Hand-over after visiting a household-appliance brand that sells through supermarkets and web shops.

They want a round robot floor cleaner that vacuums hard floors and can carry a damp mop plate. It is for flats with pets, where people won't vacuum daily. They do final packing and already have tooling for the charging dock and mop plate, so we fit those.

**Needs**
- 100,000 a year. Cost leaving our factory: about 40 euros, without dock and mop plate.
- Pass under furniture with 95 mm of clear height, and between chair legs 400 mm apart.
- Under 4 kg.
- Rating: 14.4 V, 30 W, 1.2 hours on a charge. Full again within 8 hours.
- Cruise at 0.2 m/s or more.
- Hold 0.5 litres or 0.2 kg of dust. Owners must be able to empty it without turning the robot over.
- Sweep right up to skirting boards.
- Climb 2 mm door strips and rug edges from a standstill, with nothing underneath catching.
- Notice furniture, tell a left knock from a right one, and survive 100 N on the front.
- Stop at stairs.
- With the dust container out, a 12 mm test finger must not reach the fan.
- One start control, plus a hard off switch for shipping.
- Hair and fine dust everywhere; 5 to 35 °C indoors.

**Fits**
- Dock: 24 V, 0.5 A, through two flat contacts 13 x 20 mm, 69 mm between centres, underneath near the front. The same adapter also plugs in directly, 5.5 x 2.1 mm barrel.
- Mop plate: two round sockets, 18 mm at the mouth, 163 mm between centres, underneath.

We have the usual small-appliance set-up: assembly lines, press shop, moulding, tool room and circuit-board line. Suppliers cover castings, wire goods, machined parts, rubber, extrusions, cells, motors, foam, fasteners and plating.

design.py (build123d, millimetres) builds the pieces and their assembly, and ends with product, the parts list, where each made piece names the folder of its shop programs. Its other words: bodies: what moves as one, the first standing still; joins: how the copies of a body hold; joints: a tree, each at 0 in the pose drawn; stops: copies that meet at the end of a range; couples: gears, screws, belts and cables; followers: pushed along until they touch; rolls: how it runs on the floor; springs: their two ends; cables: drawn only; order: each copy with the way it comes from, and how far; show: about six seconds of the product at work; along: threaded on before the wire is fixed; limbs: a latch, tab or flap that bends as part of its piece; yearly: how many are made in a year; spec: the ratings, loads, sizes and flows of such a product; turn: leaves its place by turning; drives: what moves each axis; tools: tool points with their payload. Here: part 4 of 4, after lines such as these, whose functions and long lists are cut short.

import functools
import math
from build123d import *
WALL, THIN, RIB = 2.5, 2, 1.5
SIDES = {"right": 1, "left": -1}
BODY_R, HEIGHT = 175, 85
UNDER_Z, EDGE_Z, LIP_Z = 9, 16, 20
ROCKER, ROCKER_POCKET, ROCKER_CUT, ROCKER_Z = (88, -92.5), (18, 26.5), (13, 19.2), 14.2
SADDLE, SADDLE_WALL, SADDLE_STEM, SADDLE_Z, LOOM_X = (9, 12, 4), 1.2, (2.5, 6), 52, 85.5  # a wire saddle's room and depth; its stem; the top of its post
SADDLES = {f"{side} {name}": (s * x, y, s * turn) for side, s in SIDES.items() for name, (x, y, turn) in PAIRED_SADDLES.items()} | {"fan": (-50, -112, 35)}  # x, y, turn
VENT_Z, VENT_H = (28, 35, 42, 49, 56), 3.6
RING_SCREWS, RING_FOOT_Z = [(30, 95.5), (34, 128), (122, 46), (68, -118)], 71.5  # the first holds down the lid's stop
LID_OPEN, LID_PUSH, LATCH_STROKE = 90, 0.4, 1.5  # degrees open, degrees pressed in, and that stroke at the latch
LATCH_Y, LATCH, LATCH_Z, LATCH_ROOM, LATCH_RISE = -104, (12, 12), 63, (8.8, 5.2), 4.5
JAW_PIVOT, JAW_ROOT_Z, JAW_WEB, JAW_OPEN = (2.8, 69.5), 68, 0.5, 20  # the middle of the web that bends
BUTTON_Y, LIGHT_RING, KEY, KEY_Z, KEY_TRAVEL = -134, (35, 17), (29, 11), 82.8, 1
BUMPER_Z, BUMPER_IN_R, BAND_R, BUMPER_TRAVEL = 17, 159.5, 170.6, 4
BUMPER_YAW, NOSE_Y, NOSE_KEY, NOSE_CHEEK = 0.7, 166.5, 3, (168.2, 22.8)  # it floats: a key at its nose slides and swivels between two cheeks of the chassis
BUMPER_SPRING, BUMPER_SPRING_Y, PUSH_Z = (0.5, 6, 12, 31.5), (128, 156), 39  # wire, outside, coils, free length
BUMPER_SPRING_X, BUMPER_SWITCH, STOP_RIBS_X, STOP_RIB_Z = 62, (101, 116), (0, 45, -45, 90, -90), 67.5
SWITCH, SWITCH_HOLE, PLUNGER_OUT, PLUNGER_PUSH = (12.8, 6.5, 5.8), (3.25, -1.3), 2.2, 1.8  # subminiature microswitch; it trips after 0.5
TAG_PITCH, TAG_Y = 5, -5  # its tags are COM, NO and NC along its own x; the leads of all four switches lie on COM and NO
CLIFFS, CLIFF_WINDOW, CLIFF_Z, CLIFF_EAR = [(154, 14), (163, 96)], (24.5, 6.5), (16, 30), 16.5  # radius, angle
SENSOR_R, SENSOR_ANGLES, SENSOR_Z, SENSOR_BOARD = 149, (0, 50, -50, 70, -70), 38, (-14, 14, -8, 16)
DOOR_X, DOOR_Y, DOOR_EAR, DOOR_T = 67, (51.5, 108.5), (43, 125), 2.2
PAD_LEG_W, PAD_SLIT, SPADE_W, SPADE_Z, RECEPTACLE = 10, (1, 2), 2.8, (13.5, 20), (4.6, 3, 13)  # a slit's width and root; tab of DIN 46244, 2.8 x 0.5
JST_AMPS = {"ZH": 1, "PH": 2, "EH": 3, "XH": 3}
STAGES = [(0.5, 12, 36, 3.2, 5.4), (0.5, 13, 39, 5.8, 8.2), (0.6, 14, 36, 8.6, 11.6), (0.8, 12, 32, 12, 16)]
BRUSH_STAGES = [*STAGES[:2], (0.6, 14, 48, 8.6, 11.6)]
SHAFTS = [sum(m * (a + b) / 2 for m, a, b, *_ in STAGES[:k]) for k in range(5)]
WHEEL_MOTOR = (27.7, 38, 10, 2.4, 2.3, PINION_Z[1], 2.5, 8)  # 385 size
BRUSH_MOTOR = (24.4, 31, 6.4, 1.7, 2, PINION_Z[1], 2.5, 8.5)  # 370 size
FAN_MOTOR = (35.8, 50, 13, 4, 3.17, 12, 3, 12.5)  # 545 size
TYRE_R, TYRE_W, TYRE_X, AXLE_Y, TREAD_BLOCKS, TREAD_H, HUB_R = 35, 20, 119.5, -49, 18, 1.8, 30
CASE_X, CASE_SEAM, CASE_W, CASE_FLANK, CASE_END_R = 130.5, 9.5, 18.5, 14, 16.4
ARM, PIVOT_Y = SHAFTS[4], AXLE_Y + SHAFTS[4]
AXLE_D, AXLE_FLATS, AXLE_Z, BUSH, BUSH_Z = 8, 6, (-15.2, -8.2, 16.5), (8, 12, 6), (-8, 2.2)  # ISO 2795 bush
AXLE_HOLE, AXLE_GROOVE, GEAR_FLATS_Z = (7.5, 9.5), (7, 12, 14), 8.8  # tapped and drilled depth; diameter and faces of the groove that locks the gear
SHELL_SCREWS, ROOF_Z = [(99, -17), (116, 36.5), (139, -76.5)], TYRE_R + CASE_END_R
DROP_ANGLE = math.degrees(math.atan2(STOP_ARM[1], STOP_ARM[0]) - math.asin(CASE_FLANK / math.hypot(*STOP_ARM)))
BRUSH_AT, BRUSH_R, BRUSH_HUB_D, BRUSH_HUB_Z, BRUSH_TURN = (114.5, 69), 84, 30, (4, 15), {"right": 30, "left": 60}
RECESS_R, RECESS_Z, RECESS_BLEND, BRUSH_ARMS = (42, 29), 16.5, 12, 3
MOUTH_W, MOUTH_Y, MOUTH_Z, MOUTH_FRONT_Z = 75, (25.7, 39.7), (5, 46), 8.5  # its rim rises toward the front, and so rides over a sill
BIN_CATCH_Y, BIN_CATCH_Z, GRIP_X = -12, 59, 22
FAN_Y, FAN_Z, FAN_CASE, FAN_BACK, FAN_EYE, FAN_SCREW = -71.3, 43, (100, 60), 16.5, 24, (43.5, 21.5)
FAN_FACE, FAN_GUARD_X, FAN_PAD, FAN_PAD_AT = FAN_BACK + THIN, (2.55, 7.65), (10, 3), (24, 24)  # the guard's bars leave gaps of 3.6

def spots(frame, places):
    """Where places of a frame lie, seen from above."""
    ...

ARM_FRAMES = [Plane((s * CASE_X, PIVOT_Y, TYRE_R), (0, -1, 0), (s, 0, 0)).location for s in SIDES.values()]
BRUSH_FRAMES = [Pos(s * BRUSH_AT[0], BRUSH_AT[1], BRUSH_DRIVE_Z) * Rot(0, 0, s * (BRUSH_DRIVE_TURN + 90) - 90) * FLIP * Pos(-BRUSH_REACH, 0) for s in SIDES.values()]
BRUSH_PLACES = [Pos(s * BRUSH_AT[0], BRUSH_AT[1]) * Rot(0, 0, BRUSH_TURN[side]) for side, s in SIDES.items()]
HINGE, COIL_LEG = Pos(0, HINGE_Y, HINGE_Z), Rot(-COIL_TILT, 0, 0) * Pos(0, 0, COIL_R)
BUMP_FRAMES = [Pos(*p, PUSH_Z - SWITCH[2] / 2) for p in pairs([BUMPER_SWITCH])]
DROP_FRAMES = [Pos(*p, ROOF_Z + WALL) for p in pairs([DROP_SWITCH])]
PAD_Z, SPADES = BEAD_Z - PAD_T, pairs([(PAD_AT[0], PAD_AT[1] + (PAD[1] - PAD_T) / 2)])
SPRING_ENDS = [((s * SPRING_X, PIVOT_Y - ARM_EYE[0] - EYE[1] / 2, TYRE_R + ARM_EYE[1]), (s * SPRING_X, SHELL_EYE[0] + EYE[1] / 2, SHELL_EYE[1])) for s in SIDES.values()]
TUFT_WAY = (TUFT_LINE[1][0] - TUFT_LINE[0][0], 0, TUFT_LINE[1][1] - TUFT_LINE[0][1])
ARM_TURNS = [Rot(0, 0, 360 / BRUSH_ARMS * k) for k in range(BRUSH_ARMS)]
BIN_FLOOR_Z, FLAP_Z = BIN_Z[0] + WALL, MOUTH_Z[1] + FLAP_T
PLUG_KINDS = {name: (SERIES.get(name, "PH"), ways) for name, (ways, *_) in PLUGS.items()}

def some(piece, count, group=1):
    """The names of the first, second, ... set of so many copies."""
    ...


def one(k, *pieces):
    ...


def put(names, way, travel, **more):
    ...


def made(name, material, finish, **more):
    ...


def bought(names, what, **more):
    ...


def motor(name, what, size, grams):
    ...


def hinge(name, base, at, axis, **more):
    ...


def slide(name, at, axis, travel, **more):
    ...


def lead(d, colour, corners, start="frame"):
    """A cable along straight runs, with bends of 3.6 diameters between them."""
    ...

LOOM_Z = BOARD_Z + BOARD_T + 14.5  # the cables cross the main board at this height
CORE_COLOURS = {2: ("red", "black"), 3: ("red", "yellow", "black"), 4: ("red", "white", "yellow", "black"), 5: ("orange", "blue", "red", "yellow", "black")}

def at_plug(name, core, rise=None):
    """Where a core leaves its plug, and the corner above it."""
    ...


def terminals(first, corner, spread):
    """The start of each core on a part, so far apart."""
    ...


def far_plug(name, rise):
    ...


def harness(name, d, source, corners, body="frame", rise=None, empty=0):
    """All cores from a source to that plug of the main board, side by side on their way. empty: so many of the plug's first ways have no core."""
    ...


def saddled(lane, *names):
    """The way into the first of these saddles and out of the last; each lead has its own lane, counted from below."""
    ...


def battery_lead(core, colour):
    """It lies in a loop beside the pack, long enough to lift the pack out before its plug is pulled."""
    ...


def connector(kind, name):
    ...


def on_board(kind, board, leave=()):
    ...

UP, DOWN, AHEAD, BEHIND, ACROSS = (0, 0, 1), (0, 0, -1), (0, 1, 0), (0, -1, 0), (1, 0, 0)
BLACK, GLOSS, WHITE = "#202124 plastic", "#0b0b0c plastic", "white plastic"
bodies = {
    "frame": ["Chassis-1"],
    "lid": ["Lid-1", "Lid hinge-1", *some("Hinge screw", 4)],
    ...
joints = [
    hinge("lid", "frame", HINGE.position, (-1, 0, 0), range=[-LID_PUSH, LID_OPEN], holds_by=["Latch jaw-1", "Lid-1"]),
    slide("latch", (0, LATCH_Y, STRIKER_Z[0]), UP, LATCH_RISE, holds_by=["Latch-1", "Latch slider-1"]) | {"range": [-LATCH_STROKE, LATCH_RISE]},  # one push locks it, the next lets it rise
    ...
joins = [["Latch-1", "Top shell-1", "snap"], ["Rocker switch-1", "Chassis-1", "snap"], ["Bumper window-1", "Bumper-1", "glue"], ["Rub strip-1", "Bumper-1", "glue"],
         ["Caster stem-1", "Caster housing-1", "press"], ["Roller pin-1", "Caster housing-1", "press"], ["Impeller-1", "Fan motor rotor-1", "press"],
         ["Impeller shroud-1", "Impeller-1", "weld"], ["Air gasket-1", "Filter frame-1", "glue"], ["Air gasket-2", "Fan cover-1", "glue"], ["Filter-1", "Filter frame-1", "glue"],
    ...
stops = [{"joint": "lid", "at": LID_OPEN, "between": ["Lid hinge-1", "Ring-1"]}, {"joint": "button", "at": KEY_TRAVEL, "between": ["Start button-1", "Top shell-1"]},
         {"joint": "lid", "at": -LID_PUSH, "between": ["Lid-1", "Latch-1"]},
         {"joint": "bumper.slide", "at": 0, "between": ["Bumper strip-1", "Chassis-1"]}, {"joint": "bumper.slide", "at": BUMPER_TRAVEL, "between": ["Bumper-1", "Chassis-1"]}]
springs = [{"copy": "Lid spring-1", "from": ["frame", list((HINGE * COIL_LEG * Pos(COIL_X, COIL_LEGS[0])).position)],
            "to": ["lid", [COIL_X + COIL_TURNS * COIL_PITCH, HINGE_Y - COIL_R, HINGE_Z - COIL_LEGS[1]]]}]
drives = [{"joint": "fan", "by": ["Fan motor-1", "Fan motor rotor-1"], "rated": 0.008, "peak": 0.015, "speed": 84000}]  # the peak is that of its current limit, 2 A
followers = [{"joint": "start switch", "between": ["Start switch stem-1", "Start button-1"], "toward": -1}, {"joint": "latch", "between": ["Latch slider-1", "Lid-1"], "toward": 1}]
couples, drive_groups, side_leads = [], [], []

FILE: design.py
for k, (side, s) in enumerate(SIDES.items(), 1):
    arm, wheel, brush, out, inward = f"{side} suspension", f"{side} wheel", f"{side} brush", (s, 0, 0), (-s, 0, 0)
    bodies[arm] = [*one(k, "Gear case", "Gear cover", "Wheel motor"), *some("Case screw", 4, k), *some("Motor screw", 2, k), *some("Wheel gear pin", 3, k), *some("Bush", 2, k)]
    bodies[wheel] = one(k, "Output gear", "Wheel shaft", "Wheel hub", "Tyre", "Axle screw")
    bodies[brush] = [*one(k, "Brush gear", "Brush hub"), *some("Tuft", BRUSH_ARMS, k)]
    joints += [hinge(arm, "frame", ARM_FRAMES[k - 1].position, ACROSS, range=[0, round(DROP_ANGLE, 1)], lifted=True), hinge(wheel, arm, (s * TYRE_X, AXLE_Y, TYRE_R), ACROSS),
               hinge(brush, "frame", (s * BRUSH_AT[0], BRUSH_AT[1], BRUSH_HUB_Z[1]), (0, 0, s))]
    for output, base, frame, axis, stages, rotor, gears in [
            (wheel, arm, ARM_FRAMES[k - 1], ACROSS, STAGES, f"Wheel motor rotor-{k}", one(k, "Wheel pinion", "First gear", "Second gear", "Third gear", "Output gear")),
            (brush, "frame", BRUSH_FRAMES[k - 1], (0, 0, s), BRUSH_STAGES, f"Brush motor rotor-{k}", [f"Brush pinion-{k}", *one(k + 2, "First gear", "Second gear"), f"Brush gear-{k}"])]:
        shafts = [f"{output} rotor", *(f"{output} gear {n}" for n in range(1, len(stages))), output]
        joins.append([gears[0], rotor, "press"])
        for n, (_, small, large, *_) in enumerate(stages):
            bodies[shafts[n]] = [gears[n], rotor] if n == 0 else [gears[n]]
            joints.append(hinge(shafts[n], base, (frame * Pos(SHAFTS[n], 0, stages[n][3])).position, axis))
            couples.append({"follows": shafts[n], "drive": shafts[n + 1], "ratio": -large / small, "between": gears[n:n + 2]})
    drives += [{"joint": wheel, "by": one(k, "Wheel motor", "Wheel motor rotor"), "rated": 0.25, "peak": 0.5, "speed": 403},  # the bridge's limit spares the teeth
               {"joint": brush, "by": one(k, "Brush motor", "Brush motor rotor"), "rated": 0.04, "peak": 0.2, "speed": 960}]
    for name, n, frame, pusher in [(f"{side} bump switch", k, BUMP_FRAMES[k - 1], "Bumper-1"), (f"{side} drop switch", k + 2, DROP_FRAMES[k - 1], f"Gear case-{k}")]:
        bodies[name] = [f"Microswitch plunger-{n}"]
        joints.append(slide(name, frame.position, BEHIND, PLUNGER_OUT))
        followers.append({"joint": name, "between": [f"Microswitch plunger-{n}", pusher], "toward": -1})
    bodies[f"{side} jaw"] = [f"Latch jaw-{k}"]
    joints.append(hinge(f"{side} jaw", "latch", (s * JAW_PIVOT[0], LATCH_Y, JAW_PIVOT[1]), (0, s, 0), range=[0, JAW_OPEN], flexes=f"Latch jaw-{k}"))
    followers.append({"joint": f"{side} jaw", "between": [f"Latch jaw-{k}", "Latch-1"], "toward": 1})
    joins += [[f"Wheel hub-{k}", f"Wheel shaft-{k}", "press"], [f"Fan pad-{k}", "Fan casing-1", "glue"], [f"Pad receptacle-{k}", f"Charging pad-{k}", "press"],
              [f"Output gear-{k}", f"Wheel shaft-{k}", "overmould"], [f"Tyre-{k}", f"Wheel hub-{k}", "overmould"], [f"Brush hub-{k}", f"Brush gear-{k}", "snap"],
              [f"Charging pad-{k}", "Chassis-1", "stake"], *([c, f"Gear case-{k}", "press"] for c in some("Wheel gear pin", 3, k) + some("Bush", 2, k)),
              *([c, f"Gear cover-{k}", "press"] for c in some("Wheel gear pin", 3, k)),
              *([c, half, "press"] for c in some("Brush gear pin", 2, k) for half in one(k, "Brush drive cover", "Brush drive tray")),
              *([f"Brush hub-{k}", c, "overmould"] for c in some("Tuft", BRUSH_ARMS, k))]
    stops += [{"joint": arm, "at": 0, "between": [f"Gear cover-{k}", f"{side.title()} wheel shell-1"]}, {"joint": arm, "at": round(DROP_ANGLE, 1), "between": [f"Gear cover-{k}", "Chassis-1"]}]
    springs += [{"copy": f"Wheel spring-{k}", "from": [arm, SPRING_ENDS[k - 1][0]], "to": ["frame", SPRING_ENDS[k - 1][1]]},
                {"copy": f"Bumper spring-{k}", "from": ["frame", [s * BUMPER_SPRING_X, BUMPER_SPRING_Y[0], PUSH_Z]], "to": ["bumper", [s * BUMPER_SPRING_X, BUMPER_SPRING_Y[1], PUSH_Z]]}]
    drive_groups += [  # gear, tyre and brush hub are moulded onto their inserts, and not pushed on
        {"group": f"{side} axle", "steps": [{"put": [f"Wheel shaft-{k}"]}, put(f"Output gear-{k}", out, 12)]},
        {"group": wheel, "steps": [{"put": [f"Wheel hub-{k}"]}, put(f"Tyre-{k}", out, 25)]},
        {"group": f"{side} wheel module", "steps": [
            {"put": [f"Gear case-{k}"]}, put(f"Bush-{2 * k - 1}", inward, 30), put([f"Bush-{2 * k}", *some("Wheel gear pin", 3, k)], out, 20),
            put(one(k, "Wheel motor", "Wheel motor rotor"), inward, 40), put(some("Motor screw", 2, k), out, 20),
            *(put(gear, out, 20) for gear in one(k, "Wheel pinion", "First gear", "Second gear", "Third gear")), put(f"@{side} axle", out, 40),
            put(f"Gear cover-{k}", out, 15), put(some("Case screw", 4, k), out, 20), put(f"@{wheel}", inward, 50), put(f"Axle screw-{k}", inward, 30)]},
        {"group": f"{side} brush drive", "steps": [
            {"put": [f"Brush drive cover-{k}"]}, put(some("Brush gear pin", 2, k), DOWN, 15), put(one(k, "Brush motor", "Brush motor rotor"), UP, 15),
            put(some("Motor screw", 2, k + 2), DOWN, 20), *(put(gear, DOWN, 20) for gear in gears), put(f"Brush drive tray-{k}", DOWN, 30)]},
        {"group": brush, "steps": [{"put": [f"Brush hub-{k}"]}, *(put(tuft, (BRUSH_PLACES[k - 1] * turn * Pos(*TUFT_WAY)).position - BRUSH_PLACES[k - 1].position, 14)
                                                              for tuft, turn in zip(some("Tuft", BRUSH_ARMS, k), ARM_TURNS))]}]

    def sided(*corners):
        return [(s * x, y, z) for x, y, z in corners]

    motor_end, brush_motor = (CASE_X - WHEEL_MOTOR[1] - 1.6, PIVOT_Y + 10.5, TYRE_R), BRUSH_FRAMES[k - 1] * Pos(0, 0, -BRUSH_MOTOR[1] - 2.5)
    brush_spread = (brush_motor * Pos(BRUSH_MOTOR[0] - 6, 0)).position - brush_motor.position
    (drop,), (bump,) = (spots(frames[k - 1], [(-TAG_PITCH / 2, TAG_Y)]) for frames in (DROP_FRAMES, BUMP_FRAMES))  # between COM and NO
    middle, front, nose, spade = f"{side} middle", f"{side} front", f"{side} nose", (*SPADES[k - 1], SPADE_Z[0] + RECEPTACLE[2])
    side_leads += [
        *harness(f"{side} wheel", 1, terminals(*sided(motor_end, (84, *motor_end[1:])), (0, 1, 0)), [*sided((LOOM_X, 10, 54)), *saddled(0, front), *sided((80, 56, LOOM_Z))], arm),
        *harness(f"{side} drop", 1, terminals((*drop, ROOF_Z + 5.6), (*drop, 62.2), (TAG_PITCH, 0, 0)), [*saddled(4, middle, front), *sided((83, 63, LOOM_Z))], empty=1),
        *harness(f"{side} side cliff", 1, terminals(*sided((162.5, -15, CLIFF_Z[1] + THIN), (162.5, -15, 64.2)), (0, 1, 0)), [*sided((96, -15, 64.2)), *saddled(5, middle, front), *sided((79, 53, LOOM_Z))]),
        *harness(f"{side} front cliff", 1, terminals(*sided((42, 148.3, CLIFF_Z[1] + THIN), (42, 148.3, 62.2)), (1, 0, 0)), [*saddled(4, nose), *sided((47.5, 119.5, LOOM_Z))]),
        *harness(f"{side} side eye", 1, far_plug(f"sensor board {k + 3}", 12), [*saddled(3, f"{side} brush"), *sided((76, 72, LOOM_Z))]),
        *harness(f"{side} front eye", 1, far_plug(f"sensor board {k + 1}", 15), [*saddled(5, f"{side} brush"), *sided((77, 82, LOOM_Z))]),
        *harness(f"{side} brush", 1, terminals(brush_motor.position, None, brush_spread), []),
        *harness(f"{side} bump", 1, terminals((*bump, PUSH_Z + 0.2), (*bump, LOOM_Z), (TAG_PITCH, 0, 0)), [], empty=1),
        lead(1.2, CORE_COLOURS[2][k - 1], [spade, (*spade[:2], 40), *saddled(0, nose), (37 + 2 * s, 120.5, 54.2), (37 + s, 120.5, LOOM_Z), *at_plug("pads", k - 1)[::-1]])]

FAN_TAG = (FAN_MOTOR[0] / 2 - 3, FAN_Y - FAN_FACE - FAN_MOTOR[1] - 2, FAN_Z)
LATCH_UNIT = {"what": "push-push latch with sprung slider, heart cam and two springy jaws, snap-in", "finish": "black plastic", "material": "acetal (POM)"}
EYES = some("Sensor board", len(SENSOR_ANGLES))
product = {
    "name": "Robot vacuum and mop, 350 mm",
    "yearly": 100000,
    "pieces": {
        **made("Chassis", "PC-ABS", BLACK), **made("Top shell", "PC-ABS", BLACK), **made("Ring", "PC-ABS", "#cc0a12 plastic"), **made("Lid", "PC-ABS", GLOSS),
        **made("Lid hinge", "PA6-GF30", BLACK), **made("Lid spring", "spring steel", "steel"),
        **made("Light ring", "PC", "#9cc4ff plastic"), **made("Start button", "PC", "#d8222a plastic"),
        **made("Bumper", "PC-ABS", BLACK), **made("Bumper window", "PC", GLOSS), **made("Rub strip", "rubber EPDM", "black rubber"), **made("Bumper strip", "PC-ABS", BLACK),  # the window's black passes infrared
        **made("Bumper spring", "spring steel", "steel"), **made("Wheel spring", "spring steel", "steel"),
        **made("Right wheel shell", "PC-ABS", BLACK), **made("Left wheel shell", "PC-ABS", BLACK), **made("Gear case", "PA6-GF30", BLACK), **made("Gear cover", "PA6-GF30", BLACK),
        **made("Wheel pinion", "acetal (POM)", WHITE), **made("First gear", "PA6", WHITE), **made("Second gear", "acetal (POM)", WHITE), **made("Third gear", "PA6", WHITE),
        **made("Output gear", "acetal (POM)", WHITE), **made("Wheel hub", "ABS", BLACK), **made("Tyre", "TPE", "#2b2c2e rubber"),
        **made("Wheel shaft", "free-cutting steel 11SMnPb30", "steel", threads=[{"male": False, "d": 3, "pitch": 0.5, "from": [0, 0, AXLE_Z[0]], "to": [0, 0, AXLE_Z[0] + AXLE_HOLE[0]]}]),
        **made("Caster housing", "acetal (POM)", BLACK), **made("Caster roller", "PA6", BLACK), **made("Caster stem", "cold-heading steel C10C", "zinc steel"),
        **made("Brush drive cover", "acetal (POM)", BLACK), **made("Brush drive tray", "acetal (POM)", BLACK), **made("Brush pinion", "acetal (POM)", WHITE), **made("Brush gear", "PA6", WHITE),
        **made("Felt washer", "felt", "grey felt"), **made("Brush hub", "TPU", BLACK),
        **made("Scraper", "TPE", "black rubber"), **made("Scraper clamp", "ABS", BLACK),
        **made("Dust bin", "PC", "clear"), **made("Bin cover", "PC", "clear"), **made("Suction mouth", "PC", "#e0a21c plastic", set=True), **made("Bin flap", "silicone", "grey rubber"),
        **made("Filter frame", "ABS", "grey plastic"), **made("Air gasket", "foam", "black foam"), **made("Cover gasket", "foam", "black foam"),
        **made("Fan casing", "ABS", BLACK), **made("Fan cover", "ABS", BLACK), **made("Impeller", "ABS", WHITE), **made("Impeller shroud", "ABS", WHITE),
        **made("Battery door", "PC-ABS", BLACK), **made("Battery cushion", "foam", "black foam"), **made("Charging pad", "brass C260", "nickel", set=True),
        **made("Main board", "FR4", "green"), **made("Button board", "FR4", "green"), **made("Sensor board", "FR4", "green"), **made("Jack board", "FR4", "green"),
        **made("Sensor hood", "ABS", BLACK),
        **bought(["Body screw", "Brush drive screw"], "TAPPING 2.9x13"), **bought(["Ring screw", "Shell screw", "Door screw"], "TAPPING 2.9x9.5"),
        **bought("Switch screw", "TAPPING 2.2x13"), **bought(["Case screw", "Scraper screw", "Fan screw", "Sensor board screw"], "TAPPING 2.2x9.5"),
        **bought(["Hinge screw", "Button board screw", "Strip screw", "Fan cover screw", "Jack board screw", "Cliff sensor screw", "Main board screw"], "TAPPING 2.2x6.5"),
        **bought("Motor screw", "ISO7045 M2.5x5 with locking patch"), **bought("Fan motor screw", "ISO7045 M3x5 with locking patch"), **bought("Axle screw", "ISO7045 M3x8 with locking patch"),
        **bought("Fan washer", "ISO7089 M3"), **bought("Roller pin", "knurled pin 3 x 26, knurled at one end", finish="steel", material="steel"),
        **bought("Hinge pin", "ISO2338 5x60"), **bought("Wheel gear pin", "ISO2338 2x16"), **bought("Brush gear pin", "ISO2338 2x14"),
        **bought("Caster clip", "DIN6799 3.2"), **bought("Bush", "oil-filled sintered bronze bush ISO 2795 8 x 12 x 6", finish="bronze", material="sintered bronze", grams=2.5),
        **motor("Wheel motor", "brushed DC motor 385, 14.4 V 4 W 4200 rpm, with knurled shaft and Hall encoder", WHEEL_MOTOR, (58, 27)),
        **motor("Brush motor", "brushed DC motor 370, 14.4 V 1.5 W 5000 rpm, with knurled shaft", BRUSH_MOTOR, (36, 16)),
        **motor("Fan motor", "brushed DC motor 545, 14.4 V 17 W 14000 rpm, with knurled shaft", FAN_MOTOR, (115, 55)),
        **bought("Battery pack", "NiMH battery pack 14.4 V 2600 mAh, 12 A cells, with fuse and thermistor", finish="#2a62c9 plastic", material="steel", grams=505),
        **bought(["Microswitch", "Microswitch plunger"], "long-stroke subminiature microswitch 30 V 0.1 A with sprung plunger, 2.2 mm travel", finish="black plastic", material="PBT-GF30"),
        **bought(["Start switch", "Start switch stem"], "soft tactile switch 6 x 6 x 5, 12 V 50 mA, sprung, makes at 0.6 of 1.3 mm travel", finish="black plastic", material="PA6"),
        **bought(["Latch", "Latch slider"], **LATCH_UNIT), **bought("Latch jaw", **LATCH_UNIT, flexible=True),
        **bought("Rocker switch", "rocker switch 21 x 15, 250 V 6 A, snap-in", finish="black plastic", material="PA6", grams=4),
        **bought("Charging jack", "DC barrel jack 5.5 x 2.1, 30 V 2 A, for boards", finish="black plastic", material="PBT-GF30", grams=1.5),
        **bought("Cliff sensor", "infrared cliff sensor module 5 V", finish="#3a3d42 plastic", material="PC", grams=3),
        **bought("Filter", "pleated air filter 74 x 46 x 9 with pre-filter mesh", finish="white", material="polyester", grams=5),
        **bought("Tuft", "nylon bristle tuft, 0.2 mm filaments", finish="#b4b4b0 plastic", material="PA6", grams=0.5, flexible=True),
        **bought("Fan grommet", "rubber damping grommet 4.4 x 6.5 x 10, 6.4 high", finish="black rubber", material="rubber", grams=0.3),
        **bought("Fan pad", "FOOT 10x3"), **bought("Wire saddle", "push-in nylon wire saddle 9 x 12, for a 2.5 hole", finish=WHITE, material="PA6", grams=0.3),
        **bought("Pad receptacle", "insulated push-on receptacle 2.8 x 0.5, 6 A, crimped on its lead", finish="brass", material="brass C260", grams=0.4),
        **{f"{kind} {series} {ways}-way": {"bought": f"JST {series} {what}, {ways}-way, {JST_AMPS[series]} A", "finish": WHITE, "material": "PA6"}
           for kind, what in (("Socket", "header"), ("Plug", "plug")) for series, ways in PLUG_KINDS.values()},
    },
    "bodies": bodies, "joins": joins, "joints": joints, "stops": stops, "couples": couples, "followers": followers, "springs": springs, "drives": drives,
    "limbs": [{"name": "flap", "of": "Bin flap-1", "box": [[-MOUTH_W, MOUTH_Y[0] - 1, FLAP_Z - 2], [MOUTH_W, MOUTH_Y[1] + 2, FLAP_Z + 1]], "at": [0, MOUTH_Y[0] - 1, FLAP_Z], "axis": [1, 0, 0], "range": [0, 60]}],
    "rolls": {"along": list(AHEAD), "wheels": [["right wheel", "Tyre-1"], ["left wheel", "Tyre-2"], ["roller", "Caster roller-1"]]},
    "tools": [{"on": "Dust bin-1", "at": [0, BIN_CATCH_Y, BIN_FLOOR_Z], "payload_kg": 0.2}],
    # Rails: 24 V 0.5 A from jack or pads feeds a 0.5 A step-down charger (7 hours), which the controller pulses and which bypasses the rocker; the pack gives 14.4 V, 2 A running, through a 4 A fuse and the rocker.
    # The pack's voltage is measured ahead of the rocker, with its temperature and the charging current, so the controller ends the charge with the rocker off too.
    # A converter gives 5 V 0.15 A from either rail, through two diodes, and shuts off under 11.2 V; the controller switches the sensors' 5 V off at rest.
    # Wheel motors (0.3 A rated, 0.5 A at the bridges' limit) and encoders: a DRV8870 each and two counter inputs, by the 5-way leads.
    # A diode across the rocker returns their current to the pack when the robot is pushed along switched off, so their rail stays under 20 V.
    # Fan (1.2 A, limited to 2 A) and brush motors (0.1 A, 0.4 A stalled): low-side MOSFETs, 2-way leads, each with a shunt by which the controller sees a jam and stops it.
    # The left brush's socket has its poles the other way round, so that like drives with like leads turn against each other.
    # The 2-way plugs differ by their job: PH for 24 V, EH for the fan, ZH for the brushes, XH for the rocker.
    # Bump and drop switches: pulled-up inputs, two cores in a 3-way plug with the cliff sensors' pin-out, its 5 V way empty.
    # Cliff sensors: analogue inputs, 3-way leads. Sensor boards and button board: digital lines, 4-way leads.
    # The start button pauses all drives; the rocker cuts their supply. There are no brakes. Every lead lies in the chassis, the long ones in saddles: the top shell carries none.
    "cables": [
        *side_leads,
        *harness("middle eye", 1, far_plug("sensor board 1", 10.6), [(-40, 144, 58.2), *saddled(2, "left nose"), (-39, 119.5, LOOM_Z)]),
        *harness("rocker", 1.6, terminals((*ROCKER, ROCKER_Z + 17), (*ROCKER, 58.2), (0, 7, 0)), [*saddled(2, "right rear", "right front"), (78, 50.5, LOOM_Z - 1)]),
        *harness("jack", 1.2, far_plug("jack board", 17.6), [*saddled(3, "right rear", "right front"), (79, 57, LOOM_Z), (40, 58, LOOM_Z)]),
        *harness("fan", 1.4, terminals((0, *FAN_TAG[1:]), (0, FAN_TAG[1] - 9, FAN_Z), (2 * FAN_TAG[0], 0, 0)),
                 [(-34, -146, FAN_Z), *saddled(2, "fan"), (-LOOM_X, -80, 58.2), *saddled(2, "left rear", "left front"), (-78, 50.5, LOOM_Z - 1)]),
        *harness("button", 1, far_plug("button board", 6), [(-39, -127, 51.4), *saddled(3, "fan"), (-LOOM_X, -80, 60.2), *saddled(3, "left rear", "left front"), (-79, 57, LOOM_Z), (-40, 56, LOOM_Z)]),
        *(battery_lead(core, colour) for core, colour in enumerate(CORE_COLOURS[3])),
    ],
    "order": [
        *drive_groups,
        {"group": "caster", "steps": [{"put": ["Caster housing-1"]}, put("Caster stem-1", UP, 15), put("Caster roller-1", DOWN, 25), put("Roller pin-1", ACROSS, 40)]},
        {"group": "impeller", "steps": [{"put": ["Impeller-1"]}, put("Impeller shroud-1", AHEAD, 10)]},
        {"group": "fan", "steps": [{"put": ["Fan casing-1"]}, put([*some("Fan grommet", 2), *some("Fan pad", 2)], BEHIND, 20), put(one(1, "Fan motor", "Fan motor rotor"), BEHIND, 35),
                                   put(some("Fan motor screw", 2), AHEAD, 25), put("@impeller", AHEAD, 20), put("Fan cover-1", AHEAD, 10),
                                   put([*some("Fan cover screw", 4), "Air gasket-2"], AHEAD, 12)]},
        {"group": "filter", "steps": [{"put": ["Filter frame-1"]}, put("Filter-1", AHEAD, 15), put("Air gasket-1", BEHIND, 10)]},
        {"group": "bin cover", "steps": [{"put": ["Bin cover-1"]}, put("Cover gasket-1", DOWN, 25)]},
        {"group": "bin", "steps": [{"put": ["Dust bin-1"]}, put("Suction mouth-1", UP, 75), put("Bin flap-1", UP, 35), put("@filter", UP, 60), put("@bin cover", UP, 25)]},
        {"group": "main board", "steps": [{"put": ["Main board-1"]}, put(on_board("Socket", "Main board-1", ["battery"]), UP, 10), put(connector("Socket", "battery"), DOWN, 10)]},
        {"group": "jack board", "steps": [{"put": ["Jack board-1"]}, put("Charging jack-1", DOWN, 10), put(on_board("Socket", "Jack board-1"), UP, 10)]},
        {"group": "button board", "steps": [{"put": ["Button board-1"]}, put(one(1, "Start switch", "Start switch stem"), UP, 10), put(on_board("Socket", "Button board-1"), DOWN, 10),
                                            put(on_board("Plug", "Button board-1"), DOWN, 10)]},
        *({"group": eye, "steps": [{"put": [eye]}, put(on_board("Socket", eye), UP, 10)]} for eye in EYES),
        {"group": "lid", "steps": [{"put": ["Lid-1"]}, put("Lid hinge-1", DOWN, 15), put(some("Hinge screw", 4), DOWN, 25), put("Lid spring-1", AHEAD, 20), put("Hinge pin-1", ACROSS, 65)]},
        {"group": "top", "steps": [{"put": ["Top shell-1"]}, put("@bin", UP, 80),
                                   put([*one(1, "Latch", "Latch slider"), *some("Latch jaw", 2)], UP, 20),
                                   # The lid goes in wide open, with its spring slack; shutting it winds the spring against the deck's rib, and the latch's open jaws then close on it
                                   put("@lid", UP, 45, turn={"at": list(HINGE.position), "axis": [-1, 0, 0], "angle": 120}),
                                   put("Start button-1", UP, 15), put("Light ring-1", UP, 15), put("Ring-1", UP, 20), put(some("Ring screw", 2 * len(RING_SCREWS)), DOWN, 65)]},
        {"group": "bumper", "steps": [{"put": ["Bumper-1"]}, put(one(1, "Bumper window", "Rub strip"), AHEAD, 170), put(some("Bumper spring", 2), BEHIND, 30)]},
        {"group": "door", "steps": [{"put": ["Battery door-1"]}, put("Battery cushion-1", UP, 10)]},
        {"put": ["Chassis-1"]},
        put([*some("Charging pad", 2), "Rocker switch-1"], DOWN, 30), put("@caster", DOWN, 45), put("Caster clip-1", (-1, 0, 0), 12), put(some("Pad receptacle", 2), UP, 30),
        put([*some("Cliff sensor", 4), *some("Felt washer", 2), "@jack board"], UP, 50), put([*some("Cliff sensor screw", 4), *some("Jack board screw", 2)], UP, 50),
        put([f"@{side} {unit}" for side in SIDES for unit in ("wheel module", "brush drive")], UP, 65),
        put(one(1, "Right wheel shell", "Left wheel shell"), UP, 45), put([*some("Shell screw", 6), *some("Brush drive screw", 6)], UP, 55),
        put([*some("Microswitch", 4), *some("Microswitch plunger", 4)], UP, 40), put([*some("Switch screw", 4), *some("Wheel spring", 2)], UP, 45),
        put(["@fan", "@main board", *(f"@{eye}" for eye in EYES)], UP, 60), put([*some("Fan washer", 2), *some("Sensor hood", len(EYES))], UP, 55),
        put([*some("Fan screw", 2), *some("Main board screw", 4), *some("Sensor board screw", len(EYES))], UP, 65),
        put(["@button board", *some("Wire saddle", len(SADDLES))], UP, 30), put(some("Button board screw", 2), UP, 20),
        put([plug_name for board in ("Main board-1", "Jack board-1", *EYES) for plug_name in on_board("Plug", board, ["battery"])], UP, 50),
        put("@top", UP, 80), put(some("Body screw", 8), DOWN, 65),
        put("@bumper", AHEAD, 175), put("Bumper strip-1", DOWN, 25), put(some("Strip screw", 6), DOWN, 25),
        put(connector("Plug", "battery"), DOWN, 55), put("Battery pack-1", DOWN, 50),
        {"put": ["@door"], "turn": {"at": [0, DOOR_Y[0], UNDER_Z], "axis": [-1, 0, 0], "angle": 15}, "path": [[0, 4, -1], [0, 0, -25]]}, put(some("Door screw", 2), DOWN, 20),
        put("Scraper-1", DOWN, 15), put("Scraper clamp-1", DOWN, 15), put(some("Scraper screw", 5), DOWN, 20),
        put([f"@{side} brush" for side in SIDES], DOWN, 20),
    ],
    "show": [
        {"move": {"button": KEY_TRAVEL}, "seconds": 0.3},
        {"light": True, "move": {"button": 0, "flap": 60}, "seconds": 0.3},
        {"move": {"roll": 400, "right brush": 1440, "left brush": 1440, "fan": 7200}, "seconds": 1.7, "steady": True},
        {"move": {"bumper.slide": BUMPER_TRAVEL}, "seconds": 0.25},
        {"move": {"bumper.slide": BUMPER_TRAVEL / 2, "bumper.turn": BUMPER_YAW}, "seconds": 0.15},
        {"move": {"bumper.slide": 0, "bumper.turn": 0, "roll": 200, "caster": 180, "right brush": 2160, "left brush": 2160, "fan": 10800}, "seconds": 0.9, "steady": True},
        {"move": {"lid": -LID_PUSH, "flap": 0}, "seconds": 0.2},
        {"move": {"lid": LID_OPEN}, "seconds": 1},
        {"move": {"bin": 70}, "seconds": 1},
    ],
    "spec": {"size": [2 * BODY_R, None, HEIGHT], "grams": 3430, "volts": 14.4, "watts": 30, "run_hours": 1.2,
             "loads": [{"joint": "bumper.slide", "newtons": 100}],  # a knock at full speed, which drives it back against its stops
             "flows": [{"of": "air", "in": [0, sum(MOUTH_Y) / 2, MOUTH_FRONT_Z + 1], "out": [30, -171, VENT_Z[2]], "open": {"flap": 60}, "shut": {"flap": 0}, "bore": 3}]},
}
